Back from the exhibition-service company that builds and runs trade-fair stands. An appliance client of theirs wants a white, hand-posed humanoid figure on its plinths, to greet, point and offer an empty claw. They need four a year. It has no power and carries no payload.

The client's appliances fix the look. The head reads as a disc floor cleaner, 350 mm across and about 90 mm high. The torso is a waisted air purifier about as wide as the head, and the feet are square window cleaners of about 230 mm.

**Handling**
- Without its arms it travels in a case measuring 1,200 × 600 × 450 mm inside. The arms must come off on site with hand tools.
- Two people lift it: 20 kg at most.
- It stands alone while being set up. It is then held by eight M8 bolts from below, and the plinth is drilled to our template.

**Poses**
- The head turns 40° each way.
- The arms swing all round, spread to 30° and fold past a right angle. Upper arm and claw each turn 80° both ways.
- Holding torques: neck 1 N·m, shoulder 5.5, upper-arm turn 1.5, elbow 1.5, wrist 0.3.
- Staff re-pose it about twenty times a day, thirty days a year, and won't adjust anything.

**Visitors**
- Bolted down, it bears a 400 N push at the head.
- A hand may lean on the head's front edge with 100 N.
- A child may hang on a claw with 100 N in any direction.
- Joint gaps that change with the pose stay under 5 mm or over 12 mm, as for toys.

It is used indoors, in dry halls. Scuffed covers and damaged limbs are changed overnight.

Their own shop is a display-building workshop with general machine tools. They won't buy tooling that serves only this figure, and two fitters do all the assembly.

---

**What a visitor can do to it**

1. **The push at the head sizes the frame.** The head's top is 1,037 mm up, so 400 N there puts about 415 N·m into the plinth. A claw tip lies 220 + 170 + 67 = 457 mm from the shoulder, so 100 N gives 46 N·m there, and 24 N·m at the elbow. A level arm of about 1.1 kg needs only some 1.9 N·m to stay up. Stops and frame are therefore sized by visitors, and friction by the holding torques.

**A skeleton inside empty appliances**

2. **Metal carries, and the shells of legs and torso only show.** The alternative is load-bearing printed legs. A Ø46 × 3 nylon tube has a section modulus of 4,090 mm³, and 200 N·m per leg gives 49 MPa, about where PA12 yields. Shells that carry nothing can also be changed singly.

3. **The legs look jointed but are rigid.** A posable hip would have to hold 200 N × 0.51 m = 103 N·m inside a Ø50 barrel. Instead one S355 tube, 25.4 × 3, runs from sole to pelvis, with barrels, spacers and ABS sleeves threaded on it. At the welded socket's mouth the tube is turned to 25 mm: 200 N × 997 mm ÷ 978 mm³ = 204 MPa, against 355. Aluminium 6061 softens to roughly 110 MPa beside a weld, so at that size it would yield.

4. **The soles spread that moment to the bolts.** Each is 7.94 mm S355, with spokes from the leg over the four M8 weld nuts to the corners. I estimate 210 MPa there. The nuts sit on top, so the bolts pull them onto the plate and the welds only stop them turning.

5. **One column joins pelvis, arms and neck.** The 6.35 mm pelvis plate takes 92 N·m of twist on each side, about 70 MPa. The spine is aluminium tube, 31.75 × 2.1. At its flange, 400 N × 420 mm ÷ 1,238 mm³ = 136 MPa. A block on top holds the shoulder bar and the neck post.

**Joints that stay put while they wear**

6. **The shoulder is a sprung ball.** Hinges in series would each need 5.5 N·m, while a washer pack of elbow size holds 2.4. A Ø30 ball between two phenolic cups wedges instead. Its contact lies about 5.7 mm off the equator, so 690 N of spring force gives 1,830 N on each cup: 2 × 1,830 N × 0.2 × 13.9 mm = 10.2 N·m in swing. In lift I estimate 7.7.
   - Wear of each cup costs 5.3 times as much spring travel. A plain clamp screw would go slack, and with six disc springs of Ø25 the lift would fall to about 4.9 N·m after 0.3 mm of wear on each cup. Five of Ø31.5 give 4 mm and still press about 570 N then, which leaves 8.4 N·m in swing and 6.4 in lift.
   - The cap tightens on a shoulder of the barrel, so the spring force needs no adjusting.
   - The Ø12 stem runs in a slot that stops the lift at 4° and 34°. A hanging child puts up to 285 MPa into the stem, which is hardened and tempered 42CrMo4.
   - A bell on the frame covers the slot with a 0.5 mm gap.

7. **The elbow has two friction faces and a hidden stop.** Seven springs press 680 N through a sleeve that slides in one cheek of the fork: 2 × 680 N × 0.18 × 9.6 mm ≈ 2.4 N·m. The nut seats on the bolt's shoulder, which sets the springs. A hardened Ø6 pin in an arc notch ends the bend at 110°, and takes 24 N·m ÷ 19.5 mm = 1.2 kN.

8. **The folded elbow leaves room for a finger.** The noses beside the joint taper at 35° and the necks are 19 mm wide, which leaves 12.6 mm at full bend. A shroud turns with the forearm and fills the slot between the covers, with 0.5 mm seams.

9. **Upper arm and wrist share one acetal plug.** A tabbed steel washer meets the plug's lug after 90° each way. In the upper arm, 540 N of spring force on two faces holds about 2.3 N·m. At its stop, 24 N·m ÷ 16 mm gives 1.5 kN on 34 mm², or 44 MPa in the acetal. The wrist needs so little that an O-ring's drag should do.

**A head that can be leaned on**

10. **The neck is a solid Ø20 post.** Two flanged plastic bushes turn on it under 540 N: 2 × 540 N × 12.5 mm × 0.1 ≈ 1.4 N·m. The full push bends the post to 400 N × 206 mm ÷ 785 mm³ = 105 MPa.
   - Along the front rim, with the head at its stop, the push makes 84 N·m. A Ø6 pin 18.5 mm out would take 4.5 kN and press its aluminium seat at some 530 MPa.
   - The stop pin is therefore Ø10 and stands 26 mm out, in a 12 mm flange: 84 N·m ÷ 26 mm = 3.2 kN, or 27 MPa over the seat. The overhang makes that 6.9 times as much at the seat's mouth, about 185 MPa, and 6061-T6 yields at 240. Only 2 mm of flange is left outside the pin, which this sum leaves out.

11. **A six-armed plate carries the head at its wall.** Held only round the neck, the 3 mm nylon floor would take the whole leaning load. With the plate, 100 N at the front rim gives about 40 MPa in each front arm.

12. **The black front window is backed.** It is glued over its whole face to a 3 mm wall of the head pan, with six gussets and two webs behind it.

**Making four a year**

- Shells: PA12 sintered from powder, mostly with 3 mm walls, filled and painted. No mould pays. Seven large ones stand on edge to fit the powder bed.
- Window: printed in black resin and polished.
- Plates, soles, sole pads, stop and friction washers: laser-cut, so their outlines need no tooling.
- Clamp blocks: sawn from square bar, then bored and drilled.
- Tubes: sawn, with ends turned or bored where they enter a seat.
- Most joint pieces, posts and sockets: turned from bar; flats, slots and forks are milled and cross holes drilled in jigs.
- Cups: phenolic. Arm plugs and leg spacers: acetal. All are turned.
- Leg sockets and weld nuts: TIG-welded to the soles, and the cores to the sockets, in a fixture. The cores are drilled afterwards, so distortion can't shift the holes.
- Bought: disc springs, neck bushes, shoulder screws, dowels, spring pins, inserts, magnets, O-rings and fasteners.
- Building board: 1,200 × 1,200 mm of 18 mm plywood, on two bearers 150 mm high, which stand flush with opposite edges and leave its bolts within reach. The shop makes it itself and drills it to the plinth's template. It also makes that template, the welding fixture and the jigs. Like the board, none of these is in the model yet.
- There are no cables, hoses, motors or sensors.

**Putting it together**

1. Weld, drill and paint soles and legs.
2. Glue the fittings into the foot shells, lower the shells over the legs, screw them from below and glue on the pads.
3. Bolt the soles to the middle of the building board with eight M8 × 35 from below, thread barrels, spacers and sleeves on the legs and fit the caps.
4. Lower belly pan and pelvis plate over both legs, then tighten the clamps from behind.
5. Fit the skirt halves and chest band.
6. Bond and pin spine, cross block and shoulder bar, and bolt them on.
7. Build the arms on the bench, push each stem into its plug and tighten one M8 set screw.
8. Fit top plate, neck post, shoulder cap, lid and neck cover.
9. Stack hub and springs, screw on the head and close its magnetic hatch.
10. While one fitter holds the figure, unbolt it from its board; then hold it on the plinth and bolt it down before posing it.

For service, one set screw frees an arm. Two hem screws free the skirt's back, and three screws behind it free each leg. Four bolts, reached from below, free the upper body, so that the chest band and the skirt's front can follow.

**Check against the brief**

- Appliance sizes: met. Head Ø349 and 89 mm high with its dial; torso at most Ø351; feet 222 and 238 mm over their fittings.
- Case: met, at 1,040 × 515 × 386 mm without arms, which come off with a hexagon key.
- Plinth: met, with four M8 weld nuts on each sole.
- Mass: met on paper. The first estimate was 14 kg; adding up the pieces gives about 16, because soles and cores are sized for the push. To be weighed.
- Standing alone: met only while nobody touches it, not while it is worked on. About 17 N at the head tips it, and so can posing a shoulder. While it is built, its weld nuts hold it to the building board. Together they weigh about 33 kg, with some 0.55 m from the centre of mass to the board's edge, so it takes 324 N × 0.55 m ÷ 1.2 m = 148 N at the head to tip them; on the plinth, one fitter holds it until two bolts in each foot are tight. Whether that will do is still to be asked of the buyer; otherwise the soles need clip-on outriggers.
- Poses: met. Neck ±45°, spread 34°, elbow 110°, upper arm and claw ±90°; a straight arm swings all round.
- Holding torques: neck, shoulder, upper arm and elbow met when new, by calculation (1.4, 7.7, 2.3 and 2.4 N·m against 1, 5.5, 1.5 and 1.5); wrist to be tested, with a thicker O-ring in a wider groove if it slips.
- No adjusting: to be tested. After 0.3 mm of wear on each cup the shoulder's lift should still hold about 6.4 N·m. Should the cups rub at only 0.18, like the elbow's washers, it holds 7.7 N·m × 570 ÷ 690 × 0.18 ÷ 0.2 = 5.7 N·m after that wear, just above the 5.5 asked. Wear over 600 poses a year must be measured before release; if it is greater, the shoulder needs stronger springs. The elbow should keep 1.8 N·m after 0.3 mm.
- 400 N at the head: met by calculation in legs (204 MPa against 355), spine and post (136 and 105 against 240) for a push through the head's centre. For one along the front rim with the head at its stop, the neck stop isn't shown: the stop pin's seat, with only 2 mm of flange outside it, is still to be worked out and tested, and the Ø66 flange widened if that is too thin, together with the neck cover's Ø68 opening round it. The pan's corners behind the window's tips may also come near PA12's limit, and a push on a small patch may sink the window by about 4 mm. Both are to be tested, and the pan's backing thickened if either fails.
- 100 N on the head's front: met, at 40 MPa against 240 in the head plate's arms, with about 1 mm of sag estimated.
- 100 N at a claw: met by calculation in the stem (285 MPa against some 750) and the stops of elbow (1.2 kN on 54 mm², 22 MPa against 240) and upper arm (44 MPa against about 65). The stem's pressure on the shoulder's slot ends has yet to be calculated; if it is too high, the barrel needs a harder aluminium, such as 7075. The elbow fork may see 165 MPa from the side, and the single M6 bolt of the upper-arm stud carries 43 N·m of bending; both are to be tested, after a sum for whether the stud's Ø25 collar lifts. If they fail, the fork needs that harder aluminium too, and the bolt a higher grade and more tightening torque.
- Finger gaps at the joints: met as drawn, at 0.5 mm seams and 12.6 mm in the folded elbow; paint and the stop's tolerance must be held within the 0.6 mm to spare, and each elbow gauged.
- Overnight repair: the screws above allow it if painted spares are in stock. A foot shell also needs the figure off its plinth, a job still to be timed.
- Dry halls: met; visible steel is painted, plated or stainless.

design.py (build123d, millimetres) builds the pieces and their assembly, and ends with product, the parts list, where each made piece names the folder of its shop programs. Its other words: bodies: what moves as one, the first standing still; joins: how the copies of a body hold; joints: a tree, each at 0 in the pose drawn; holds_by: the pair that keeps a setting, or hand, or load; stops: copies that meet at the end of a range; order: each copy with the way it comes from, and how far; show: about six seconds of the product at work; yearly: how many are made in a year; spec: the ratings, loads, sizes and flows of such a product; drives: what moves each axis; tools: tool points with their payload. Part 1 of 3:

FILE: design.py
"""Hand-posed exhibition figure: a metal skeleton with friction joints under empty appliance-shaped shells. It faces -y; its right side is -x.

It stands by itself for setting up. Before it is posed or shown to visitors, it is bolted to the stand's plinth with eight M8; it then bears a push of 400 N at the head.
"""

import functools
import math

from build123d import *


UP = (Align.CENTER, Align.CENTER, Align.MIN)
DOWN = (Align.CENTER, Align.CENTER, Align.MAX)
CUT = Mode.SUBTRACT
FAR = 500  # reach of cutting bodies

# Shells, fits and fasteners
WALL = 3
SEAM = 0.5
GAP = 0.3  # play of printed pieces, on each side
SLIDE = 0.05  # play of machined seats
PRESS = 0.02  # holes for m6 dowels are reamed this much under
EDGE = 0.5  # lead-in chamfer
RUN_OUT = 1  # taper behind the turned end of a tube
CENTRE = 2  # depth of the ball stud's centre hole
CLEAR = {3: 3.4, 4: 4.5, 5: 5.5, 6: 6.6}  # clearance holes
SCREW_SEAT = {3: 6.2, 4: 8.2}  # counterbores for ISO 7380 heads
INSERT_HOLE, INSERT_LONG, BOSS = 5, 8, 11  # M4 heat-set inserts and their bosses
WELL, WELL_BOSS = 9, 14  # wells for M4 heads
PLATE, THICK_PLATE = 4.76, 6.35
PIN, PIN_LONG, PIN_SHORT = 6, 40, 30  # spring pins of the frame
DOWEL, DOWEL_LONG = 6, 20  # hardened stop pins of the elbows
NOTCH_PLAY = 0.5  # of stop pins in the arcs that they run in

# Skeleton
LEG_X = 102
ANKLE_Z, LEG_LINK = 112, 206
LEG_JOINTS = [ANKLE_Z + k * LEG_LINK for k in range(3)]  # ankle, knee, hip
SHOULDER_X, SHOULDER_Z = 213, 790
UPPER_ARM, FOREARM = 220, 170
HEAD_AHEAD = 35

# Ranges, and the pose
NECK_TURN = 45
LIFT = (4, 34)  # out from upright; from the first on, a straight arm swings all round clear of skirt and head
TWIST = 5  # the stem's play across its slot
SWIVEL, BEND, ROLL = 90, 110, 90
RIGHT = dict(name="right", side=-1, lift=12, swing=4, swivel=77, bend=104, roll=0)
LEFT = dict(name="left", side=1, lift=14, swing=-5, swivel=8, bend=40, roll=-50)

# Feet: size, corner radius, turn on the floor; leg and dish from the foot's middle, handle from the leg
RIGHT_FOOT = dict(side=-1, size=220, corner=20, turn=23, leg=(32, -22), dish=(18, -6), handle_shift=-11, handle=148, handle_turn=-23)
LEFT_FOOT = dict(side=1, size=232, corner=18, turn=0, leg=(-16, 21), dish=(0, 16), handle_shift=16, handle=124, handle_turn=0)
FOOT_TOP, FOOT_EDGE = 44, 9
DISH, DISH_FLOOR, DISH_DEEP, DISH_ROUND = 156, 112, 11, 30
HANDLE = [(28, 1, 46), (52, 0.96, 44), (70, 0.87, 41), (81, 0.74, 38), (86.5, 0.56, 33)]  # height, share of the length, width
PAD, PAD_T, PAD_CORNER = 204, 2, 20
SOLE_T, SOLE_WINDOWS, SOLE_HUB, SOLE_SPOKE, SOLE_ROUND = 7.94, 186, 84, 34, 6  # spokes lead from the leg to the anchors
SOLE_TOP = PAD_T + SOLE_T
ANCHOR, ANCHORS = 8, (160, 120)  # M8 to the plinth
WELD_NUT, WELD_NUT_H, WELD_NUT_PILOT = 14, 6.5, 10.5  # DIN 929 M8
SOLE_SCREWS, SINK = (176, 176), 9.2  # countersunk for ISO 10642 M4
INLAY = 1.5  # depth of the recesses for dark fittings
STRIP, STRIP_Z = (186, 5), 7
CORNER_PAD_Z, CORNER_PAD_H, CORNER_PAD_ARC, CORNER_PAD_OUT = 4, 11, 76, 3
WINDOW, WINDOW_Y = (66, 15), -78
FITTING_Z, FOOT_BUTTON_X, FOOT_SOCKET_Y, LATCH_Y, LATCH = 24, 16, 80, 48, (9, 22)
FOOT_BUTTON, FOOT_SOCKET, FOOT_SOCKET_HOLE, FITTING_T = (21, 17), 16, 6, 3.5

# Legs
CORE, CORE_WALL, CORE_SEAT, CORE_PLAY = 25.4, 3, 25, 0.4  # both ends are turned to the seat
LEG_SOCKET, LEG_SOCKET_TOP, LEG_SOCKET_H, LEG_SOCKET_FLOOR = 38, 34, 30, 3  # it holds the core square to the sole
LEG_SOCKET_PILOT, LEG_SOCKET_PILOT_H, LEG_SOCKET_VENT = 30, 6, 19
CORE_Z = SOLE_TOP + LEG_SOCKET_FLOOR
BARREL, BARREL_END, BARREL_W, COLLAR = 50, 46, 42, 33
CAP_H, CAP_SPIGOT, CAP_SPIGOT_H, CAP_SEAT, CAP_INSERT = 6, 38, 1.5, 1.5, 5
SLEEVE, SLEEVE_WALL = 46, 2
SPACER_NOSE, SPACER_SPIGOT, SLEEVE_PLAY = 7, 12, 0.5
SLEEVE_LONG = LEG_LINK - BARREL - 2 * SPACER_NOSE - SLEEVE_PLAY

# Frame
BLOCK = 44.45  # square bar of the clamps
PELVIS_TOP, PELVIS = 579, (268, 112, 32)
PELVIS_Z = PELVIS_TOP - THICK_PLATE
PAN_SCREWS = (116, 84)
CLAMP_DEEP, CLAMP_BACK, CLAMP_JAW, CLAMP_SLIT, CLAMP_WAY, CLAMP_TAP = 40, 20, 32, 2, 20, 15
CLAMP_BOLTS, CLAMP_SCREW_Y, CLAMP_SCREW_Z, HIP_SCREW_Z = (32, 27), -23, (11, 33), 22
CORE_TOP = PELVIS_TOP + CLAMP_DEEP
SPINE, SPINE_WALL, SPINE_SEAT, SPINE_LONG, SOCKET_DEEP = 31.75, 2.1, 31.4, 185, 30
FLANGE, FLANGE_T, FLANGE_HUB, FLANGE_BOLTS, FLANGE_PILOT, FLANGE_FLOOR, FLANGE_WAY = 74, 10, 43, 60, 30, 8, 22
SPINE_Z = PELVIS_TOP + FLANGE_FLOOR
CROSS_Z, CROSS_H, CROSS_PINS = SPINE_Z + SPINE_LONG - SOCKET_DEEP, 70, 27
BAR, BAR_WALL, BAR_TURNED, BAR_LONG, BAR_SEAT = 25.4, 2.1, 25, 280, 21.6
BAR_PLUG, BAR_PLUG_SPIGOT, BAR_PIN_IN = 31, 30, 16
BAR_END = SHOULDER_X - BAR_LONG / 2  # from the ball's centre
DECK_Z = CROSS_Z + CROSS_H + PLATE  # top of the top plate
DECK, DECK_ARM, DECK_SCREWS = 112, 36, 224

# Torso
PAN_Z, PAN_FLAT, HEM_Z, HEM_R, SKIRT_BULGE, SKIRT_ROUND = 560, 160, 574, 174, (175, 590), 36
WAIST_Z, WAIST_R, WAIST_SEAM = 700, 142, 2.5
CHEST_R, CHEST_BOW = 156, 900
CAP_FLARE, CAP_EDGE = 0.22, 24
LID_Z, LID_SLOPE, LID_R, LID_GROOVE, LID_DEEP, LEDGE_R = 863, 9, 128, 4, 12, 98
LID = Plane((0, 0, LID_Z), x_dir=(1, 0, 0), z_dir=Vector(0, 0, 1).rotate(Axis.X, LID_SLOPE))
SKIRT_SEAM = 107  # degrees from the front
HEM_SCREWS, WAIST_SCREWS, WAIST_OPEN = 322, 256, 238
WAIST_ANGLES = (-95, -35, 35, 95)  # all in the front half, so that two hem screws free the back
LAP, LAP_T = 5, 2
PANEL, PANEL_Z, PANEL_T = (36, 11), (592, 608), 2.2
NECK = 114
NECK_SPIGOT, NECK_STEP_Z, NECK_OPEN, NECK_SCREWS = 106, 880, 68, 86

# Disc springs DIN 2093: outside, inside, thickness, fitted height, free height
SHOULDER_SPRING = (31.5, 16.3, 0.8, 1.05, 1.85)  # 690 N as fitted: at a friction of 0.2 the cups hold 10.2 N m in swing and 7.7 in lift, and 8.4 and 6.4 after 0.3 of wear on each
TURN_SPRING = (25, 12.2, 0.7, 1.1, 1.6)  # 540 N as fitted: the neck holds 1.4 N m, a swivel 2.3 N m
ELBOW_SPRING = (16, 8.2, 0.9, 1.08, 1.25)  # 680 N as fitted: at a friction of 0.18 the washers hold 2.4 N m, and 1.8 after 0.3 of wear
STACK, SHOULDER_STACK, ELBOW_STACK = 3, 5, 7  # springs in series at neck and swivel, at the shoulder and at the elbow
WASHER, LARGE_WASHER = (6.4, 12, 1.6), (6.4, 18, 1.6)  # M6, ISO 7089 and ISO 7093

# Neck joint
POST_FLANGE, POST_FLANGE_T, POST_SHOULDER_Z, POST_SCREWS, JOURNAL, POST_TAP = 66, 12, 14, 30, 20, 18
BUSH_OD, BUSH_LONG, BUSH_FLANGE, BUSH_T = 23, 16.5, 30, 1.5
HUB, HUB_FOOT_H, HUB_WAIST, HUB_WAIST_Z, HUB_HEAD, HUB_HEAD_H, HUB_LONG = 60, 10, 32, 20, 60, 16, 129
HUB_PILOT, HUB_PILOT_H, HUB_SCREWS, HUB_TAP = 32, 3, 48, 14
HUB_Z = DECK_Z + POST_SHOULDER_Z + BUSH_T
POST_THRUST = POST_SHOULDER_Z + HUB_LONG + HUB_PILOT_H + 2 * BUSH_T  # the upper bush's face, under the keyed shim
POST_JOURNAL, POST_NOSE_Z = POST_THRUST - EDGE, POST_THRUST + PLATE - 2 * EDGE
POST_TOP = POST_THRUST + PLATE + STACK * TURN_SPRING[3]  # the bolt's washer seats here, which sets the springs
NECK_PIN, NECK_PIN_LONG, NECK_PIN_R, NECK_PIN_Z, NOTCH_H = 10, 24, 26, -4, 5  # the hardened stop pin takes 84 N m; its lower end stands free in the top plate

# Head, from the middle of its underside
HEAD_R, HEAD_TOP_R, HEAD_H, HEAD_EDGE, HEAD_HEEL = 175, 162, 86, 32, 4
HEAD_PLATE, HEAD_PLATE_Z, HEAD_PLATE_ARM, HEAD_PLATE_TIP = 88, 10, 36, 16  # six arms carry the pan at its wall
HEAD_PLATE_R, HEAD_PLATE_ANGLES = 142, range(30, 360, 60)
HEAD_Z = HUB_Z + HUB_LONG - HEAD_PLATE_Z
BAND_TIP = (-42, 76)
BAND_LOW = [(-200, 36), (-125, 41), (-76, 47), (-58, 56), BAND_TIP]  # side view of the band's edges
BAND_HIGH = [(-200, 54), (-125, 59), (-78, 65), (-62, BAND_TIP[1]), BAND_TIP]
BACKING_T, BACKING_END = 3, -34  # the pan's wall runs on behind the whole band, and laps the cover's rim
BACKING = [(-200, 24), (-76, 36), (BACKING_END, 50), (BACKING_END, BAND_TIP[1]), (-66, BAND_TIP[1]), (-80, 70), (-125, 64), (-200, 59)]  # side view
GUSSETS, GUSSET_FOOT, GUSSET_TOP = (-48, -20, -7, 7, 20, 48), 128, (152, 56)  # they brace that wall on the floor: degrees from the front, radius, radius and height
WEB_TOP = 72  # of the webs that brace the band's tips
BUMPER = [(-200, -1), (-120, -1), (-134, 11), (-200, 11)]
HEAD_SCREWS, HEAD_SCREW_R, HEAD_JOINT_Z, HEAD_LIP, HEAD_RIB = (-140, -65, 65, 140), 138, 50, 305, 126
HATCH, HATCH_LEDGE, MAGNET, MAGNET_T, MAGNET_R = 226, 9, 6, 3, 106
SCOOP, SCOOP_Y, SCOOP_DEEP, SCOOP_ROUND = (24, 28), 118, 16, 6  # a finger's way under the hatch's rim
HATCH_LUG, HATCH_LUG_H, HATCH_LUG_ANGLE, HATCH_LUG_ARC = 6, 4, 60, 16  # the hatch lies flush one way only
DIAL, DIAL_Y, DIAL_H = 98, -56, 3
BUTTON, BUTTON_AT, BUTTON_H = 18, (-73, -55), 2
EYE, EYE_Y, EYE_Z = 16, -144, (82, 89)

# Shoulder, along the barrel's axis from the ball's centre
SHOULDER, LAND, SHOULDER_OUT, SHOULDER_OUT_R, SHOULDER_FLAT, DOME_H = 64, 4, 22, 26, 30, 9  # LAND: half the barrel's straight middle
SHOULDER_END = math.hypot(SHOULDER / 2, LAND)  # the inner end is a sphere about the ball's centre
BELL, BELL_LIP, BELL_RIM, BELL_BACK = 44, 1, 2, 38  # the bar plug's bell follows that sphere and covers the slot, so that no finger gets in
BALL, STEM, STEM_LONG, STEM_FILLET = 30, 12, 62, 1
STUD_SCREW, STUD_SCREW_LONG, STUD_SCREW_Z, STEM_FLAT, STEM_FLAT_LONG = 8, 10, 46, 4.5, 9  # a set screw on a sunk flat holds the arm on
SLOT_LONG, SLOT_ROUND, SLOT_FROM, RELIEF, RELIEF_Z = 20, 5, 8, 25, 17  # the relief leaves the ball room to bed in
SLOT_W = round(2 * SHOULDER_END * math.sin(math.radians(TWIST) + math.asin(STEM / 2 / SHOULDER_END)), 1)
SOCKET, SOCKET_THREAD, SOCKET_THREAD_LONG, FINE_PITCH = 41, 45, 6.5, 1
CUP_FACE, CUP_BACK, CUP_LIP, CUP_MOUTH, CUP_PLAY = 4, 11, 7.3, 30.4, 0.2
KEY, KEY_WAY, KEY_LONG, KEY_R, KEY_DEEP, CUP_KEYS = 3, 3.2, 24, 17.8, 5.5, (90, 210, 330)  # the keys are pressed home in the barrel, and end 3.5 under the spring seat
SEAT_FLANGE, SEAT_H, SEAT_MOUTH, SEAT_BORE = 2, 5, 24, 16  # the spring seat bridges the ball, from the outer cup to the springs
SOCKET_CAP_Z, CAP_NOSE, CAP_NOSE_H = 14, 43.5, 2  # the cap's nose is drawn tight on a shoulder of the barrel, which sets the springs
SPRING_GUIDE, CAP_BOSS, CAP_BOSS_EDGE, CAP_ROOF = 32, 34, 1.5, 4.5  # the cap's pocket guides springs and seat
SPANNER_HOLE, SPANNER_HOLES, DOME_SEAT = 3, 38, 6.5
SPRING_POCKET = CUP_BACK + SEAT_H + SHOULDER_STACK * SHOULDER_SPRING[3] - SOCKET_CAP_Z
SOCKET_CAP_T, SOCKET_CAP_H = SHOULDER_OUT - SOCKET_CAP_Z, SPRING_POCKET + CAP_ROOF

# Arms
TUBE, TUBE_WALL = 44.45, 1.6
TUBE_SEAT, SPIGOT_LONG, TUBE_SCREW_IN = 41.6, 24, 10
SPIGOT = TUBE_SEAT - SLIDE
PLUG_NOSE, PLUG_FACE, PLUG_ROUND = 10, 31, 8.2
PLUG_LONG = PLUG_NOSE + SPIGOT_LONG
SHAFT, SHAFT_PLAY, SHAFT_COLLAR, SHAFT_BOLT = 16, 0.1, 25, 6
THRUST_Z, THRUST_ROOM = 27, 28  # the plug's face under the stop washer
DRIVE, DRIVE_Z = 12, THRUST_Z - 0.5  # the square that turns the stop washer; its shoulder leaves room for wear
STOP_HUB, STOP_TAB, STOP_TAB_LONG = 26, 10, 19.4
STUD_COLLAR_H, TENON, TENON_H, STUD_NOSE, STUD_NOSE_Z = 3, 6, 2, 11.9, 32.5
STUD_TOP = THRUST_Z + THICK_PLATE + STACK * TURN_SPRING[3]
WRIST_COLLAR_H, WRIST_FLOAT, WRIST_TAP, SHANK, SHANK_LONG = 2, 0.4, 13, 14, 21
WRIST_TOP = THRUST_Z + THICK_PLATE + WRIST_FLOAT
RING, RING_CORD, RING_GROOVE, RING_GROOVE_W, RING_Z = 12, 2.5, 12.2, 3.15, 7
ELBOW, ELBOW_END, ELBOW_W, ELBOW_CAP_H, ELBOW_CAP_SPIGOT = 54, 42, 38, 8.5, 34
KNUCKLE_FACE, KNUCKLE_NOSE, KNUCKLE_ROUND = 30, 18, 12
KNUCKLE, KNUCKLE_HOLLOW, KNUCKLE_HOLLOW_Z = 43, 25, 40
KNUCKLE_SEAT = KNUCKLE_FACE + KNUCKLE_NOSE
CROOK, CROOK_GAP = (180 - BEND) / 2, 13  # the noses taper at this angle, so that at full bend they leave this room for a finger
KNUCKLE_NECK, NECK_FILLET, WAIST_SLOPE = 19, 5, 40  # the necks leave as much at the barrel
TONGUE_T, ELBOW_PIN_R = 9, 19.5  # the stop pin crosses the fork inside the barrel
FRICTION, FRICTION_T, FORK_W, FORK_FLOOR, FORK_ROOT = 30, 1.5, 22, ELBOW / 2 + SEAM, 1.5
FORK_GAP, FORK_PLAY, FORK_FLARE, FORK_FLARE_ANGLE = TONGUE_T + 2 * FRICTION_T, 0.5, 1.5, 30
PIVOT, PIVOT_LONG, SPRING_ROOM, PIVOT_ROOM, PIVOT_ROOM_H, COVER_SCREWS, COVER_SEAT = 8, 30, 18, 14, 6, 26, 3.5
PRESSER = (28, 18)  # oblong, so that it slides in one cheek but can't turn; it passes the springs' force to the washers
PRESSER_LONG = PIVOT_LONG - (FORK_W + FORK_GAP) / 2 - ELBOW_STACK * ELBOW_SPRING[3]  # the nut seats on the bolt's shoulder, which sets the springs
UPPER_TUBE = UPPER_ARM - SHOULDER_FLAT - STUD_COLLAR_H - PLUG_NOSE - KNUCKLE_SEAT
FORE_TUBE = FOREARM - KNUCKLE_SEAT - PLUG_NOSE
CLAW, CLAW_T, CLAW_EDGE, CLAW_Z, GRIP, GRIP_AHEAD, MOUTH = 72, 34, 6, 35, 38, 14, 31
HUB_CAP, HUB_CAP_H, HUB_CAP_SUNK, HUB_CAP_Z = 20, 5, 2, 17


def profile(*points, plane=Plane.XZ):
    """A closed outline; a third number is the radius of an arc that ends at that point (negative: it turns left)."""
    with BuildSketch(plane) as outline:
        with BuildLine():
            for a, b in zip(points, points[1:] + points[:1]):
                RadiusArc(a[:2], b[:2], b[2]) if len(b) > 2 else Line(a[:2], b[:2])
        make_face()
    return outline.sketch


def facing(at, z, x=None):
    return Location(Plane(at, x_dir=x, z_dir=z))


def around(radius, angles, z=0):
    """Places on a circle, by degrees from the front."""
    return [(radius * math.sin(math.radians(a)), -radius * math.cos(math.radians(a)), z) for a in angles]


def corners(size, z=0):
    return [(x * size[0] / 2, y * size[1] / 2, z) for x in (-1, 1) for y in (-1, 1)]


def crown(half, rise):
    """Radius of an arc of that half chord and rise."""
    return (half**2 + rise**2) / (2 * rise)


def posts(places, d, high):
    with Locations(*places):
        Cylinder(d / 2, abs(high), align=UP if high > 0 else DOWN)


def bores(places, d, deep):
    """Holes up (+) or down (-) from each place."""
    with Locations(*places):
        Cylinder(d / 2, abs(deep), align=UP if deep > 0 else DOWN, mode=CUT)


def cross_holes(places, d, along, long=FAR):
    with Locations(*[facing(p, along) for p in places]):
        Cylinder(d / 2, long, mode=CUT)


def tube(d, wall, long):
    with BuildSketch() as ring:
        Circle(d / 2)
        Circle(d / 2 - wall, mode=CUT)
    extrude(ring.sketch, amount=long)


def turned_tube(d, wall, long, seat, lower, upper=0):
    """A tube with its ends turned to the seat's diameter over those lengths."""
    r, bore, end = d / 2, d / 2 - wall, seat / 2
    top = [(r, long - upper - RUN_OUT), (end, long - upper), (end, long - EDGE), (end - EDGE, long)] if upper else [(r, long)]
    revolve(profile((bore, 0), (end - EDGE, 0), (end, EDGE), (end, lower), (r, lower + RUN_OUT), *top, (bore, long)), Axis.Z)


X, Y, Z = Vector(1, 0, 0), Vector(0, 1, 0), Vector(0, 0, 1)
DIAGONALS, SQUARE = (-135, -45, 45, 135), (-90, 0, 90, 180)


# ---- Feet and legs

def make_sole_pad():
    with BuildPart() as pad:
        with BuildSketch():
            RectangleRounded(PAD, PAD, PAD_CORNER)
            with Locations(*corners(ANCHORS), *corners(SOLE_SCREWS)):
                Circle(BOSS / 2, mode=CUT)
        extrude(amount=PAD_T)
    return pad.part


def sole_windows(leg):
    """What lies between the rim and the spokes, which run from the leg over the anchors to the corners."""
    with BuildSketch() as windows:
        Rectangle(SOLE_WINDOWS, SOLE_WINDOWS)
        with Locations(leg):
            Circle(SOLE_HUB / 2, mode=CUT)
        for anchor, screw in zip(corners(ANCHORS), corners(SOLE_SCREWS)):
            for end in (leg, screw):
                SlotCenterPoint((Vector(end) + Vector(anchor)) / 2, anchor, SOLE_SPOKE, mode=CUT)
        offset(amount=-SOLE_ROUND)
        offset(amount=SOLE_ROUND)
    return windows.sketch


def sole(foot):
    inset = WALL + SEAM
    with BuildPart() as plate:
        with BuildSketch():
            RectangleRounded(foot["size"] - 2 * inset, foot["size"] - 2 * inset, foot["corner"] - inset)
            add(sole_windows(foot["leg"]), mode=CUT)
            with Locations(foot["leg"]):
                Circle((LEG_SOCKET_PILOT + GAP) / 2, mode=CUT)
            with Locations(*corners(ANCHORS)):
                Circle((WELD_NUT_PILOT + GAP) / 2, mode=CUT)
        extrude(amount=SOLE_T)
        with Locations(*[facing(p, -Z) for p in corners(SOLE_SCREWS)]):
            CounterSinkHole(CLEAR[4] / 2, SINK / 2, counter_sink_angle=90)
    return plate.part


def make_right_sole():
    return sole(RIGHT_FOOT)


def make_left_sole():
    return sole(LEFT_FOOT)


def foot_body(foot, inset):
    """A rounded box with a dished top, and the handle that stands in the dish."""
    size, floor = foot["size"] - 2 * inset, FOOT_TOP - DISH_DEEP - inset
    handle = Pos(*foot["leg"]) * Rot(0, 0, foot["handle_turn"]) * Pos(foot["handle_shift"], 0)
    with BuildPart() as body:
        with BuildSketch(Plane.XY.offset(PAD_T)):
            RectangleRounded(size, size, foot["corner"] - inset)
        extrude(amount=FOOT_TOP - PAD_T - inset)
        fillet(body.edges().group_by(Axis.Z)[-1], FOOT_EDGE - inset)
        with Locations(foot["dish"]):
            add(revolve(profile((0, floor), (DISH_FLOOR / 2, floor), (DISH / 2 + inset / 3, FOOT_TOP - inset, -DISH_ROUND), (DISH / 2 + inset / 3, FAR), (0, FAR)), Axis.Z, mode=Mode.PRIVATE), mode=CUT)
        for z, share, wide in HANDLE:
            with BuildSketch(Plane(handle * Pos(0, 0, z - inset))):
                RectangleRounded(share * foot["handle"] - 2 * inset, wide - 2 * inset, 0.4 * wide - inset)
        loft()
    return body.part


def foot_shell(foot):
    leg = [(*foot["leg"], FOOT_TOP)]
    with BuildPart() as room:
        add(foot_body(foot, WALL))
        bores(corners(SOLE_SCREWS, SOLE_TOP), BOSS, FOOT_TOP)
        bores(leg, COLLAR - WALL, FAR)  # the guide on the leg core
    with BuildPart() as shell:
        add(foot_body(foot, 0))
        add(room.part, mode=CUT)
        bores(corners(SOLE_SCREWS, SOLE_TOP), INSERT_HOLE, INSERT_LONG + 4)
        cross_holes(leg, CORE + CORE_PLAY + GAP, Z)
    return shell.part


BUTTON_PLACE = facing((FOOT_BUTTON_X, INLAY - RIGHT_FOOT["size"] / 2, FITTING_Z), -Y, Z)
SOCKET_PLACE = facing((INLAY - RIGHT_FOOT["size"] / 2, FOOT_SOCKET_Y, FITTING_Z), -X, -Y)


def make_right_foot():
    with BuildPart() as shell:
        add(foot_shell(RIGHT_FOOT))
        add(BUTTON_PLACE * inlay(FOOT_BUTTON, WALL, GAP), mode=CUT)
        bores([SOCKET_PLACE], FOOT_SOCKET + 2 * GAP, WALL)
        with BuildSketch(Plane(SOCKET_PLACE * Pos(FOOT_SOCKET_Y - LATCH_Y, -3))):  # the thumb groove
            RectangleRounded(*LATCH, WALL)
        extrude(amount=WALL, mode=CUT)
    return shell.part


def make_foot_button():
    return inlay(FOOT_BUTTON, FITTING_T)


def make_foot_socket():
    with BuildPart() as socket:
        Cylinder(FOOT_SOCKET / 2, FITTING_T, align=UP)
        fillet(socket.edges().group_by(Axis.Z)[-1], EDGE)
        bores([(0, 0, INLAY)], FOOT_SOCKET_HOLE, FITTING_T)
    return socket.part


STRIP_PLACE = facing((0, -LEFT_FOOT["size"] / 2 + INLAY, STRIP_Z), -Y, X)
WINDOW_PLACE = Pos(0, WINDOW_Y, FOOT_TOP - INLAY)
CORNER_PLACES = [Rot(0, 0, a) * Pos(math.sqrt(2) * (LEFT_FOOT["size"] / 2 - LEFT_FOOT["corner"]), 0, CORNER_PAD_Z) for a in DIAGONALS]


def inlay(size, thick, play=0):
    """A round-ended strip, or with play its recess."""
    with BuildPart() as strip:
        with BuildSketch():
            SlotOverall(size[0] + 2 * play, size[1] + 2 * play)
        extrude(amount=thick)
        if not play:
            fillet(strip.edges().group_by(Axis.Z)[-1], EDGE)
    return strip.part


def make_foot_bumper():
    return inlay(STRIP, 2 * INLAY)


def make_foot_window():
    return inlay(WINDOW, INLAY + EDGE)


def corner_pad(play):
    inner, outer, arc = LEFT_FOOT["corner"] - INLAY, LEFT_FOOT["corner"] + CORNER_PAD_OUT, CORNER_PAD_ARC + 8 * play
    with BuildPart() as pad:
        section = profile((inner, -play), (outer - 2, -play), (outer, 2, -2.5), (outer, CORNER_PAD_H - 2), (outer - 2, CORNER_PAD_H + play, -2.5), (inner, CORNER_PAD_H + play), plane=Plane.XZ.rotated((0, 0, -arc / 2)))
        revolve(section, Axis.Z, arc)
    return pad.part


def make_corner_pad():
    return corner_pad(0)


def make_left_foot():
    with BuildPart() as shell:
        add(foot_shell(LEFT_FOOT))
        add([STRIP_PLACE * inlay(STRIP, WALL, GAP), WINDOW_PLACE * inlay(WINDOW, WALL, GAP)], mode=CUT)
        add([place * corner_pad(GAP) for place in CORNER_PLACES], mode=CUT)
    return shell.part


def make_leg_socket():
    vent, pilot, r, top, seat = LEG_SOCKET_VENT / 2, LEG_SOCKET_PILOT / 2, LEG_SOCKET / 2, LEG_SOCKET_TOP / 2, (CORE_SEAT + SLIDE) / 2
    with BuildPart() as socket:
        revolve(profile((vent, -LEG_SOCKET_PILOT_H), (pilot - EDGE, -LEG_SOCKET_PILOT_H), (pilot, EDGE - LEG_SOCKET_PILOT_H), (pilot, 0), (r, 0), (r, SOLE_T), (top, LEG_SOCKET_H),
                        (seat + EDGE, LEG_SOCKET_H), (seat, LEG_SOCKET_H - EDGE), (seat, LEG_SOCKET_FLOOR), (vent, LEG_SOCKET_FLOOR)), Axis.Z)
    return socket.part


CORE_LONG, CORE_ENDS = CORE_TOP - CORE_Z, (LEG_SOCKET_H - LEG_SOCKET_FLOOR, CLAMP_DEEP)


def make_leg_core():
    with BuildPart() as core:
        turned_tube(CORE, CORE_WALL, CORE_LONG, CORE_SEAT, *CORE_ENDS)
        cross_holes([(0, 0, z - CORE_Z) for z in LEG_JOINTS], CLEAR[4], X)  # the cap screws' tips stand in these
        bores([facing((0, 0, PELVIS_TOP + HIP_SCREW_Z - CORE_Z), Y)], CLEAR[6], CORE)  # and the hip screw's in this
    return core.part


def make_leg_barrel():
    half, end = BARREL_W / 2, BARREL_END / 2
    with BuildPart() as barrel:
        revolve(profile((-half, 0), (half, 0), (half, end), (-half, end, -crown(half, BARREL / 2 - end))), Axis.X)
        Cylinder(COLLAR / 2, BARREL)
        cross_holes([(0, 0, 0)], CORE + CORE_PLAY + GAP, Z)
        cross_holes([(0, 0, 0)], INSERT_HOLE, X)
        bores([facing(s * half * X, s * X) for s in (-1, 1)], CAP_SPIGOT + 2 * GAP, -CAP_SPIGOT_H)
    return barrel.part


def dome(d, high, spigot, sunk):
    """A cap's body: a dome on z = 0, with a spigot under it."""
    revolve(profile((0, -sunk), (spigot / 2 - EDGE, -sunk), (spigot / 2, EDGE - sunk), (spigot / 2, 0), (d / 2, 0), (d / 2, 1), (0, high, -crown(d / 2, high - 1))), Axis.Z)


def screw_seats(places, d, head):
    cross_holes(places, CLEAR[d], Z)
    bores(places, head, FAR)


def make_leg_cap():
    with BuildPart() as cap:
        dome(BARREL_END, CAP_H, CAP_SPIGOT, CAP_SPIGOT_H)
        screw_seats([(0, 0, CAP_SEAT)], 4, SCREW_SEAT[4])
    return cap.part


def make_sleeve_spacer():
    bore, spigot, end = (CORE + CORE_PLAY) / 2, SLEEVE / 2 - SLEEVE_WALL - GAP, SPACER_NOSE + SPACER_SPIGOT
    with BuildPart() as spacer:
        revolve(profile((bore + EDGE, 0), (SLEEVE / 2 - SPACER_NOSE + 1, 0), (SLEEVE / 2, SPACER_NOSE - 1, 1 - SPACER_NOSE), (SLEEVE / 2, SPACER_NOSE), (spigot, SPACER_NOSE),
                        (spigot, end - EDGE), (spigot - EDGE, end), (bore + EDGE, end), (bore, end - EDGE), (bore, EDGE)), Axis.Z)
    return spacer.part


def make_leg_sleeve():
    with BuildPart() as sleeve:
        tube(SLEEVE, SLEEVE_WALL, SLEEVE_LONG)
    return sleeve.part


# ---- Frame

def lead_in(place, d):
    """The chamfer at the mouth of a bore that runs down from that place."""
    with Locations(place):
        Cone(d / 2, d / 2 + EDGE, EDGE, align=DOWN, mode=CUT)


def end_seats(long, d, spigot):
    """Both ends of a tube, bored true for their spigots."""
    for end in (facing((0, 0, 0), -Z), facing((0, 0, long), Z)):
        bores([end], d, -spigot - 1)
        lead_in(end, d)


HIP_PLACES = [Pos(s * LEG_X, 0, PELVIS_TOP) * Rot(0, 0, -90) for s in (-1, 1)]  # their screws face the skirt's back, so that a leg comes off without more
CLAMP_SCREW_PLACES = [facing((-BLOCK / 2, CLAMP_SCREW_Y, z), -X) for z in CLAMP_SCREW_Z]
HIP_SCREW_PLACE = facing((-BLOCK / 2, 0, HIP_SCREW_Z), -X)


def make_hip_clamp():
    with BuildPart() as clamp:
        with Locations((0, (CLAMP_BACK - CLAMP_JAW) / 2)):
            Box(BLOCK, CLAMP_BACK + CLAMP_JAW, BLOCK, align=UP)
        bores([(0, 0, 0)], CORE_SEAT + SLIDE, CLAMP_DEEP)
        lead_in(facing((0, 0, 0), -Z), CORE_SEAT + SLIDE)
        bores([(0, 0, 0)], CLAMP_WAY, BLOCK)
        bores(corners(CLAMP_BOLTS), 6, CLAMP_TAP)
        bores([HIP_SCREW_PLACE], 6, -BLOCK / 2)
        bores(CLAMP_SCREW_PLACES, 6, -BLOCK)
        bores(CLAMP_SCREW_PLACES, CLEAR[6], -BLOCK / 2)
        Box(CLAMP_SLIT, FAR, FAR, align=(Align.CENTER, Align.MAX, Align.CENTER), mode=CUT)
    return clamp.part


def make_pelvis_plate():
    with BuildPart() as plate:
        with BuildSketch():
            RectangleRounded(*PELVIS)
            Circle((FLANGE_PILOT + GAP) / 2, mode=CUT)
            with Locations(*around(FLANGE_BOLTS / 2, DIAGONALS)):
                Circle(CLEAR[6] / 2, mode=CUT)
            with Locations(*corners(PAN_SCREWS)):
                Circle(CLEAR[5] / 2, mode=CUT)
            with Locations((-LEG_X, 0), (LEG_X, 0)):
                Circle((CORE + CORE_PLAY) / 2, mode=CUT)
                with Locations(*corners(CLAMP_BOLTS[::-1])):
                    Circle(CLEAR[6] / 2, mode=CUT)
        extrude(amount=THICK_PLATE)
    return plate.part


def make_spine_flange():
    way, pilot, rim, hub, seat, top = FLANGE_WAY / 2, FLANGE_PILOT / 2, FLANGE / 2, FLANGE_HUB / 2, (SPINE_SEAT + SLIDE) / 2, FLANGE_FLOOR + SOCKET_DEEP
    with BuildPart() as flange:
        revolve(profile((way, -WALL), (pilot - EDGE, -WALL), (pilot, EDGE - WALL), (pilot, 0), (rim - EDGE, 0), (rim, EDGE), (rim, FLANGE_T - EDGE), (rim - EDGE, FLANGE_T), (hub, FLANGE_T),
                        (hub, top - EDGE), (hub - EDGE, top), (seat + EDGE, top), (seat, top - EDGE), (seat, FLANGE_FLOOR), (way, FLANGE_FLOOR)), Axis.Z)
        bores(around(FLANGE_BOLTS / 2, DIAGONALS), 6, FLANGE_T)
        cross_holes([(0, 0, FLANGE_FLOOR + SOCKET_DEEP / 2)], PIN, Y)
    return flange.part


SPINE_PINS = (SOCKET_DEEP / 2, SPINE_LONG - SOCKET_DEEP / 2)


def make_spine():
    with BuildPart() as spine:
        turned_tube(SPINE, SPINE_WALL, SPINE_LONG, SPINE_SEAT, SOCKET_DEEP, SOCKET_DEEP)
        cross_holes([(0, 0, z) for z in SPINE_PINS], PIN, Y)
    return spine.part


def make_cross_clamp():
    bar = SHOULDER_Z - CROSS_Z
    with BuildPart() as block:
        Box(BLOCK, BLOCK, CROSS_H, align=UP)
        bores([(0, 0, 0)], SPINE_SEAT + SLIDE, SOCKET_DEEP)
        lead_in(facing((0, 0, 0), -Z), SPINE_SEAT + SLIDE)
        cross_holes([(0, 0, bar)], BAR_TURNED + SLIDE, X)
        lead_in(facing((BLOCK / 2, 0, bar), X), BAR_TURNED + SLIDE)
        cross_holes([(0, 0, SOCKET_DEEP / 2), (-CROSS_PINS / 2, 0, bar), (CROSS_PINS / 2, 0, bar)], PIN, Y)
        bores(corners((POST_SCREWS, POST_SCREWS), CROSS_H), 5, -CLAMP_TAP)
    return block.part


BAR_PINS = (BAR_PIN_IN, (BAR_LONG - CROSS_PINS) / 2, (BAR_LONG + CROSS_PINS) / 2, BAR_LONG - BAR_PIN_IN)
BAR_TURNED_LONG = (BAR_LONG + BLOCK) / 2  # all that goes into or through the cross clamp


def make_shoulder_bar():
    with BuildPart() as bar:
        turned_tube(BAR, BAR_WALL, BAR_LONG, BAR_TURNED, BAR_TURNED_LONG)
        end_seats(BAR_LONG, BAR_SEAT, BAR_PLUG_SPIGOT)
        cross_holes([(0, 0, z) for z in BAR_PINS], PIN, Y)
    return bar.part


PLUG_PIN_Z = -BAR_END - BAR_PIN_IN


def make_bar_plug():
    """Its origin is the ball's centre; x points to the figure's back."""
    head, spigot, end, seat, bell, hollow = BAR_PLUG / 2, (BAR_SEAT - SLIDE) / 2, -BAR_END - BAR_PLUG_SPIGOT, STEM / 2, BELL / 2, SHOULDER_END + SEAM
    rim, mouth = (-math.sqrt(hollow**2 - r**2) for r in (bell - BELL_LIP, seat + EDGE))
    with BuildPart() as plug:
        revolve(profile((0, end), (spigot - EDGE, end), (spigot, end + EDGE), (spigot, -BAR_END), (head, -BAR_END), (head, -BELL_BACK), (bell, rim - BELL_RIM), (bell, rim - GAP), (bell - GAP, rim),
                        (bell - BELL_LIP, rim), (seat + EDGE, mouth, hollow), (seat, mouth - EDGE), (seat, -STEM_LONG), (0, -STEM_LONG)), Axis.Z)
        cross_holes([(0, 0, PLUG_PIN_Z)], PIN, X)
        bores([facing((0, 0, -STUD_SCREW_Z), X)], STUD_SCREW, BAR_PLUG)
    return plug.part


def make_top_plate():
    with BuildPart() as plate:
        with BuildSketch() as outline:
            Circle(DECK / 2)
            for angle in (-45, 45):
                SlotCenterToCenter(DECK_SCREWS, DECK_ARM, rotation=angle)
            fillet([v for v in outline.vertices() if math.hypot(v.X, v.Y) < DECK / 2 + 1 and min(abs(v.X), abs(v.Y)) > 1], 10)
            Circle((JOURNAL + GAP) / 2, mode=CUT)
            with Locations((0, NECK_PIN_R)):
                Circle(NECK_PIN / 2 + GAP, mode=CUT)
            with Locations(*corners((POST_SCREWS, POST_SCREWS))):
                Circle(CLEAR[5] / 2, mode=CUT)
        extrude(amount=PLATE)
        bores(around(DECK_SCREWS / 2, DIAGONALS) + around(NECK_SCREWS / 2, SQUARE), 4, PLATE)
    return plate.part


# ---- Torso; these shells, except the lid, have the figure's own origin

def make_belly_pan():
    rim, hip, hem = HEM_Z - SEAM, LEG_JOINTS[2] + BARREL / 2 + SEAM, around(HEM_SCREWS / 2, DIAGONALS, PAN_Z + 1)
    bend = HEM_R - PAN_FLAT
    with BuildPart() as pan:
        revolve(profile((0, PAN_Z), (PAN_FLAT, PAN_Z), (HEM_R, rim, -bend), (HEM_R - WALL, rim), (PAN_FLAT, PAN_Z + WALL, bend - WALL), (0, PAN_Z + WALL)), Axis.Z)
        with Locations((0, 0, PAN_Z + WALL)):
            for angle in (30, 60, 90, 120, 150):  # ribs
                Box(2 * PAN_FLAT, LAP_T, 4, rotation=(0, 0, angle), align=UP)
        bores([(0, 0, PAN_Z + WALL)], FLANGE + WELL, FAR)
        posts([(s * LEG_X, 0, hip) for s in (-1, 1)], COLLAR, PAN_Z - hip + 1)
        cross_holes([(s * LEG_X, 0, PAN_Z) for s in (-1, 1)], CORE + CORE_PLAY + GAP, Z)
        cross_holes(around(FLANGE_BOLTS / 2, DIAGONALS, PAN_Z), 12, Z)  # the way to the spine's bolts
        posts(corners(PAN_SCREWS, PAN_Z + 1), BOSS, PELVIS_Z - PAN_Z - 1)
        bores(corners(PAN_SCREWS, PELVIS_Z), INSERT_HOLE, -INSERT_LONG - 3)
        posts(hem, WELL_BOSS, HEM_Z - PAN_Z - 1)
        cross_holes(hem, CLEAR[4], Z)
        bores(around(HEM_SCREWS / 2, DIAGONALS, HEM_Z - WALL), WELL, -FAR)
    return pan.part


def skirt_body(inset, top=WAIST_Z):
    with BuildPart() as body:
        revolve(profile((0, HEM_Z), (HEM_R - inset, HEM_Z), (SKIRT_BULGE[0] - inset, SKIRT_BULGE[1], -SKIRT_ROUND), (WAIST_R - inset, WAIST_Z), (0, WAIST_Z)), Axis.Z)
        if top < WAIST_Z:
            split(bisect_by=Plane.XY.offset(top), keep=Keep.BOTTOM)
    return body.part


def sector(start, end):
    """All that lies between two angles from the front."""
    with BuildPart() as wedge:
        revolve(profile((0, 0), (FAR, 0), (FAR, 3 * FAR), (0, 3 * FAR), plane=Plane.XZ.rotated((0, 0, start - 90))), Axis.Z, end - start)
    return wedge.part


@functools.cache
def skirt():
    hem, waist = around(HEM_SCREWS / 2, DIAGONALS, HEM_Z), around(WAIST_SCREWS / 2, WAIST_ANGLES, WAIST_Z)
    with BuildPart() as room:
        add(skirt_body(WALL, WAIST_Z - WALL))
        for angles, r, z, high in ((DIAGONALS, HEM_SCREWS / 2, HEM_Z, 14), (WAIST_ANGLES, WAIST_SCREWS / 2, WAIST_Z, -14)):
            for angle in angles:  # bosses, tied to the wall
                with BuildSketch(Plane.XY.offset(z).rotated((0, 0, angle - 90))):
                    with Locations((r + BOSS, 0)):
                        SlotCenterToCenter(2 * BOSS, BOSS)
                extrude(amount=high, mode=CUT)
    with BuildPart() as shell:
        add(skirt_body(0))
        add(room.part, mode=CUT)
        bores([(0, 0, WAIST_Z)], WAIST_OPEN, -WALL)
        bores(hem, INSERT_HOLE, INSERT_LONG + 3)
        bores(waist, INSERT_HOLE, -INSERT_LONG - 3)
    return shell.part


SKIRT_SLOPE = math.degrees(math.atan2(SKIRT_BULGE[0] - WAIST_R, WAIST_Z - SKIRT_BULGE[1]))
PANEL_PLACES = [Pos(0, -WAIST_R - (WAIST_Z - z) * math.tan(math.radians(SKIRT_SLOPE)), z) * Rot(90 - SKIRT_SLOPE, 0, 0) * Pos(0, 0, -INLAY) for z in PANEL_Z]


def make_torso_panel():
    return inlay(PANEL, PANEL_T)


def make_skirt_front():
    with BuildPart() as laps:  # strips behind both seams
        add(skirt_body(WALL - 1, WAIST_Z - 2 * WALL))
        add(skirt_body(WALL + GAP + LAP_T), mode=CUT)
        add(sector(4 - SKIRT_SEAM, SKIRT_SEAM - 4), mode=CUT)
        add(sector(SKIRT_SEAM + 2, 358 - SKIRT_SEAM), mode=CUT)
        add(sector(SKIRT_SEAM - 1, 361 - SKIRT_SEAM) - skirt_body(WALL + GAP), mode=CUT)
    with BuildPart() as front:
        add(skirt())
        add(sector(SKIRT_SEAM, 360 - SKIRT_SEAM), mode=CUT)
        add(laps.part)
        add([place * inlay(PANEL, WALL, GAP) for place in PANEL_PLACES], mode=CUT)
    return front.part


def make_skirt_back():
    with BuildPart() as back:
        add(skirt())
        add(sector(SKIRT_SEAM + 0.4, 359.6 - SKIRT_SEAM), mode=Mode.INTERSECT)
    return back.part


def make_chest_band():
    lip, low, tongue = WAIST_OPEN / 2 - GAP, WAIST_Z + WAIST_SEAM, CHEST_R - WALL - GAP
    with BuildPart() as band:
        revolve(profile((lip - LAP_T, WAIST_Z - WALL), (lip, WAIST_Z - WALL), (lip, WAIST_Z), (WAIST_R - LAP, WAIST_Z), (WAIST_R - LAP, low), (WAIST_R, low), (CHEST_R, SHOULDER_Z, CHEST_BOW), (tongue, SHOULDER_Z),
                        (tongue, SHOULDER_Z + LAP), (tongue - LAP_T, SHOULDER_Z + LAP), (tongue - LAP_T, SHOULDER_Z - WALL), (CHEST_R - WALL - 1.3, SHOULDER_Z - 2 * WALL),
                        (WAIST_R - WALL + GAP, low + WALL, -CHEST_BOW), (WAIST_R - LAP - WALL, low + WALL), (WAIST_R - LAP - WALL, WAIST_Z + WALL), (lip - LAP_T, WAIST_Z + WALL)), Axis.Z)
        cross_holes(around(WAIST_SCREWS / 2, WAIST_ANGLES, WAIST_Z), CLEAR[4], Z, 2 * LAP)
        with BuildSketch(Plane.YZ):  # notches for the shoulder bar's plugs
            with Locations((0, SHOULDER_Z + BAR_PLUG)):
                SlotCenterToCenter(2 * BAR_PLUG, BAR_PLUG + 2 * SEAM, rotation=90)
        extrude(amount=FAR, both=True, mode=CUT)
    return band.part


def cap_body(inset):
    """A cone that widens upward, cut by the sloping top, with a round edge."""
    low, high = SHOULDER_Z + SEAM, 150
    with BuildPart() as body:
        with Locations((0, 0, low)):
            Cone(CHEST_R - inset, CHEST_R - inset + CAP_FLARE * high, high, align=UP, rotation=(0, 0, 90))
        split(bisect_by=LID.offset(-inset), keep=Keep.BOTTOM)
        fillet(body.faces().sort_by(Axis.Z)[-1].edges(), CAP_EDGE - inset)
    return body.part


def make_shoulder_cap():
    screws = around(DECK_SCREWS / 2, DIAGONALS, DECK_Z)
    with BuildPart() as wells:
        posts(screws, WELL_BOSS, 100)
        split(bisect_by=LID.offset(-LID_DEEP - 1), keep=Keep.BOTTOM)
    with BuildPart() as cap:
        add(cap_body(0))
        add(cap_body(WALL), mode=CUT)
        posts([LID.offset(-1).location], 2 * (LID_R + LID_GROOVE + WALL), 1 - LID_DEEP - WALL)
        bores([LID.offset(1).location], 2 * (LID_R + LID_GROOVE), -LID_DEEP - 1)
        bores([LID.location], 2 * LEDGE_R, -2 * LID_DEEP)
        add(wells.part)
        screw_seats(around(DECK_SCREWS / 2, DIAGONALS, DECK_Z + WALL), 4, WELL)
        cross_holes([(0, 0, SHOULDER_Z)], BAR_PLUG + 2 * SEAM, X)
    return cap.part


def make_torso_lid():
    with BuildPart() as lid:
        section = profile((0, -WALL), (LID_R - WALL, -WALL), (LID_R - WALL, -LID_DEEP), (LID_R + LID_GROOVE - GAP, -LID_DEEP), (LID_R + LID_GROOVE - GAP, LAP_T - LID_DEEP), (LID_R, LAP_T - LID_DEEP),
                          (LID_R, -1), (LID_R - 1, 0, -1), (0, 0))
        revolve(section, Axis.Z)
        with Locations(Rot(-LID_SLOPE, 0, 0)):  # the neck stands upright
            Cylinder(NECK_SPIGOT / 2 + GAP, 4 * LID_DEEP, mode=CUT)
    return lid.part


def make_neck_cover():
    top = HEAD_Z - 2 * SEAM
    with BuildPart() as sleeve:
        posts([(0, 0, DECK_Z)], NECK, top - DECK_Z)
        split(bisect_by=LID, keep=Keep.TOP)
    with BuildPart() as cover:
        add(sleeve.part)
        posts([(0, 0, DECK_Z)], NECK_SPIGOT, top - DECK_Z)
        bores([(0, 0, DECK_Z + WALL)], NECK_SPIGOT - 2 * WALL, FAR)
        bores([(0, 0, top)], NECK - 2 * WALL, NECK_STEP_Z - top)
        bores([(0, 0, DECK_Z)], NECK_OPEN, WALL)
        bores(around(NECK_SCREWS / 2, SQUARE, DECK_Z), CLEAR[4], WALL)
    return cover.part


# ---- Neck joint

def neck_post_blank():
    journal, rim, shoulder, drive, nose = JOURNAL / 2, POST_FLANGE / 2, BUSH_FLANGE / 2, SHAFT / 2, STUD_NOSE / 2
    with BuildPart() as blank:
        revolve(profile((0, -WALL), (journal - EDGE, -WALL), (journal, EDGE - WALL), (journal, 0), (rim - EDGE, 0), (rim, EDGE), (rim, POST_FLANGE_T - EDGE), (rim - EDGE, POST_FLANGE_T),
                        (shoulder, POST_FLANGE_T), (shoulder, POST_SHOULDER_Z), (journal, POST_SHOULDER_Z), (journal, POST_JOURNAL - EDGE), (journal - EDGE, POST_JOURNAL), (drive, POST_JOURNAL),
                        (drive, POST_NOSE_Z - EDGE), (drive - EDGE, POST_NOSE_Z), (nose, POST_NOSE_Z), (nose, POST_TOP - GAP), (nose - GAP, POST_TOP), (0, POST_TOP)), Axis.Z)
    return blank.part


def make_neck_post():
    with BuildPart() as post:
        add(neck_post_blank())
        drive_square(POST_JOURNAL)
        bores([(0, 0, POST_TOP)], SHAFT_BOLT, -POST_TAP)
        lead_in(Pos(0, 0, POST_TOP), SHAFT_BOLT)
        bores(corners((POST_SCREWS, POST_SCREWS)), CLEAR[5], POST_FLANGE_T)
        bores([(0, NECK_PIN_R, 0)], NECK_PIN - PRESS, POST_FLANGE_T)
    return post.part


def make_neck_shim():
    """The post's square keeps it still, so that the upper bush slips on it and the springs don't turn."""
    with BuildPart() as shim:
        with BuildSketch():
            Circle(BUSH_FLANGE / 2)
            RectangleRounded(DRIVE + GAP, DRIVE + GAP, 1, mode=CUT)
        extrude(amount=PLATE)
    return shim.part


def stop_notch(pin, pin_r, rim, start, turn):
    """An arc, open to the rim, that lets a stop pin go from the angle start through that turn."""
    wide = pin + NOTCH_PLAY
    with BuildSketch() as notch:
        for r in (pin_r, rim + EDGE):
            off = math.degrees(math.asin(pin / 2 / pin_r) - math.asin(wide / 2 / r))
            SlotArc(CenterArc((0, 0), r, start - off, turn + 2 * off, mode=Mode.PRIVATE), wide)
    return notch.sketch


def hub_notch():
    return stop_notch(NECK_PIN, NECK_PIN_R, HUB / 2, 90 - NECK_TURN, 2 * NECK_TURN)


def make_head_hub():
    seat, foot, waist, head, pilot = BUSH_OD / 2, HUB / 2, HUB_WAIST / 2, HUB_HEAD / 2, HUB_PILOT / 2
    chin, top = HUB_LONG - HUB_HEAD_H, HUB_LONG + HUB_PILOT_H
    with BuildPart() as hub:
        revolve(profile((seat + EDGE, 0), (foot - EDGE, 0), (foot, EDGE), (foot, HUB_FOOT_H), (waist, HUB_WAIST_Z), (waist, chin - (head - waist)), (head, chin), (head, HUB_LONG - EDGE), (head - EDGE, HUB_LONG),
                        (pilot, HUB_LONG), (pilot, top - EDGE), (pilot - EDGE, top), (seat + EDGE, top), (seat, top - EDGE), (seat, EDGE)), Axis.Z)
        extrude(hub_notch(), amount=NOTCH_H, mode=CUT)
        bores(around(HUB_SCREWS / 2, DIAGONALS, HUB_LONG), 5, -HUB_TAP)
    return hub.part


HEAD_PLATE_TIPS = [Vector(p) - HEAD_AHEAD * Y for p in around(HEAD_PLATE_R, HEAD_PLATE_ANGLES)]  # from the neck's axis


def make_head_plate():
    root, tip = HEAD_PLATE_ARM / 2, HEAD_PLATE_TIP / 2
    with BuildPart() as plate:
        with BuildSketch() as outline:
            Circle(HEAD_PLATE / 2)
            for end in HEAD_PLATE_TIPS:
                Polygon((0, -root), (end.length, -tip), (end.length, tip), (0, root), align=None, rotation=math.degrees(math.atan2(end.Y, end.X)))
            fillet([v for v in outline.vertices() if math.hypot(v.X, v.Y) < HEAD_PLATE / 2 + 1], WALL)
            with Locations(*HEAD_PLATE_TIPS):
                Circle(tip)
                Circle(CLEAR[4] / 2, mode=CUT)
            Circle((HUB_PILOT + GAP) / 2, mode=CUT)
            with Locations(*around(HUB_SCREWS / 2, DIAGONALS)):
                Circle(CLEAR[5] / 2, mode=CUT)
        extrude(amount=THICK_PLATE)
    return plate.part


# ---- Head

@functools.cache
def head_body(inset):
    with BuildPart() as body:
        with BuildSketch(Plane.XZ.rotated((0, 0, 90))) as section:
            Polygon((0, inset), (HEAD_R - inset, inset), (HEAD_TOP_R - inset, HEAD_H - inset), (0, HEAD_H - inset), align=None)
            rim = section.vertices().sort_by(Axis.X)
            fillet(rim[-2], HEAD_EDGE - inset)
            fillet(section.vertices().sort_by(Axis.X)[-1], HEAD_HEEL - inset / 2)
        revolve(axis=Axis.Z)
    return body.part


def across(points, lift=0):
    """What a side view's outline cuts out, from ear to ear."""
    with BuildPart() as slab:
        extrude(profile(*[(y, z + lift) for y, z in points], plane=Plane.YZ), amount=FAR, both=True)
    return slab.part


def under(edge, lift):
    return across([*edge, (200, BAND_TIP[1]), (200, -FAR), (-200, -FAR)], lift)


NECK_IN_HEAD = Pos(0, HEAD_AHEAD, HEAD_PLATE_Z)

PLATE_SCREW_PLACES = [NECK_IN_HEAD * Pos(tip) for tip in HEAD_PLATE_TIPS]


def band_backing():
    """The wall behind the band, its gussets, and the webs that tie it to the front screw wells."""
    well, foot = HEAD_SCREW_R + WELL_BOSS / 2 - 1, HEAD_JOINT_Z - 1
    with BuildPart() as braces:
        for angle in GUSSETS:
            gusset = profile((GUSSET_FOOT, 0), (HEAD_R, 0), (HEAD_R, GUSSET_TOP[1]), GUSSET_TOP, plane=Plane.XZ.rotated((0, 0, angle - 90)))
            extrude(gusset, amount=WALL / 2, both=True)
        for angle in HEAD_SCREWS[1:3]:
            web = profile((HEAD_SCREW_R, 0), (HEAD_R, 0), (HEAD_R, WEB_TOP), (well + WALL, WEB_TOP), (well, foot), (HEAD_SCREW_R, foot), plane=Plane.XZ.rotated((0, 0, angle - 90)))
            extrude(web, amount=WALL / 2, both=True)
        add(head_body(WALL - 1), mode=Mode.INTERSECT)
    with BuildPart() as backing:
        add(head_body(WALL - 1) - head_body(WALL + GAP + BACKING_T))
        add(across(BACKING), mode=Mode.INTERSECT)
        add(braces.part)
    return backing.part


def make_head_pan():
    with BuildPart() as pads:  # bosses under the head plate's arms, tied to the wall
        for angle in HEAD_PLATE_ANGLES:
            with BuildSketch(Plane.XY.rotated((0, 0, angle - 90))):
                with Locations((HEAD_R, 0)):
                    SlotCenterToCenter(2 * (HEAD_R - HEAD_PLATE_R), WELL_BOSS)
        extrude(amount=HEAD_PLATE_Z)
        add(head_body(WALL - 1), mode=Mode.INTERSECT)
    with BuildPart() as pan:
        add(head_body(0) - head_body(WALL))
        add(under(BAND_LOW, 0), mode=Mode.INTERSECT)
        add(band_backing())
        add(head_body(-1) - head_body(WALL + GAP) - under(BAND_LOW, 0), mode=CUT)  # the band's rebate
        add((head_body(0) - head_body(WALL + INLAY)) & across([(y + WALL * (y > -200), z + WALL * (z > 0)) for y, z in BUMPER]))  # backing of the bumper's rebate
        with Locations((0, HEAD_AHEAD, WALL - 1)):  # ribs out from the neck
            for angle in DIAGONALS + SQUARE:
                with Locations(Rot(0, 0, angle)):
                    Box(LAP_T, HEAD_RIB + HEAD_AHEAD / 2 * math.cos(math.radians(angle)), 2 * WALL, align=(Align.CENTER, Align.MAX, Align.MIN))
        posts([NECK_IN_HEAD * Pos(0, 0, -1)], HUB_HEAD + 2 * WALL, 2 - HEAD_PLATE_Z)
        bores([NECK_IN_HEAD], HUB_HEAD + 2 * GAP, -FAR)
        add(pads.part)
        bores(PLATE_SCREW_PLACES, INSERT_HOLE, -INSERT_LONG - SEAM)
        posts(around(HEAD_SCREW_R, HEAD_SCREWS, 1), WELL_BOSS, HEAD_JOINT_Z - 1)
        bores(around(HEAD_SCREW_R, HEAD_SCREWS, HEAD_JOINT_Z), CLEAR[4], -WALL)
        bores(around(HEAD_SCREW_R, HEAD_SCREWS), WELL, HEAD_JOINT_Z - WALL)
        add(across(BUMPER, GAP / 2) - head_body(INLAY), mode=CUT)
    return pan.part


def make_head_bumper():
    with BuildPart() as bumper:
        add(head_body(-1) - head_body(INLAY - GAP / 2))
        add(across([(y - GAP, z) for y, z in BUMPER]), mode=Mode.INTERSECT)
        split(bisect_by=Plane.XY, keep=Keep.TOP)
    return bumper.part


def make_head_band():
    """It stands on the pan's rim and is glued to the backing over its whole face."""
    with BuildPart() as band:
        add(head_body(0) - head_body(WALL + GAP / 2))
        add(under(BAND_HIGH, 0), mode=Mode.INTERSECT)
        add(under(BAND_LOW, GAP / 2), mode=CUT)
    return band.part


LEDGE_Z = HEAD_H - 2 * WALL  # where the hatch lies
MAGNET_PLACES = around(MAGNET_R, (-120, 0, 120), LEDGE_Z)


def hatch_lug(play=0):
    """The lug under the hatch's rim, or with play its notch in the ledge."""
    inner, arc, low = HATCH / 2 - HATCH_LEDGE - WALL, HATCH_LUG_ARC + 2 * math.degrees(2 * play / HATCH), LEDGE_Z - (LAP + 1 if play else HATCH_LUG_H)
    with BuildPart() as lug:
        section = profile((inner - play, low), (inner + HATCH_LUG + play - 1, low), (inner + HATCH_LUG + play, low + 1), (inner + HATCH_LUG + play, LEDGE_Z), (inner - play, LEDGE_Z),
                          plane=Plane.XZ.rotated((0, 0, HATCH_LUG_ANGLE - 90 - arc / 2)))
        revolve(section, Axis.Z, arc)
    return lug.part


def scoop(grown, top):
    """The finger's pocket behind the hatch, up to that height."""
    floor = HEAD_H - SCOOP_DEEP - grown
    with BuildPart() as pocket:
        with BuildSketch(Plane.XY.offset(floor)), Locations((0, SCOOP_Y)):
            RectangleRounded(SCOOP[0] + 2 * grown, SCOOP[1] + 2 * grown, SCOOP_ROUND + grown)
        extrude(amount=top - floor)
    return pocket.part
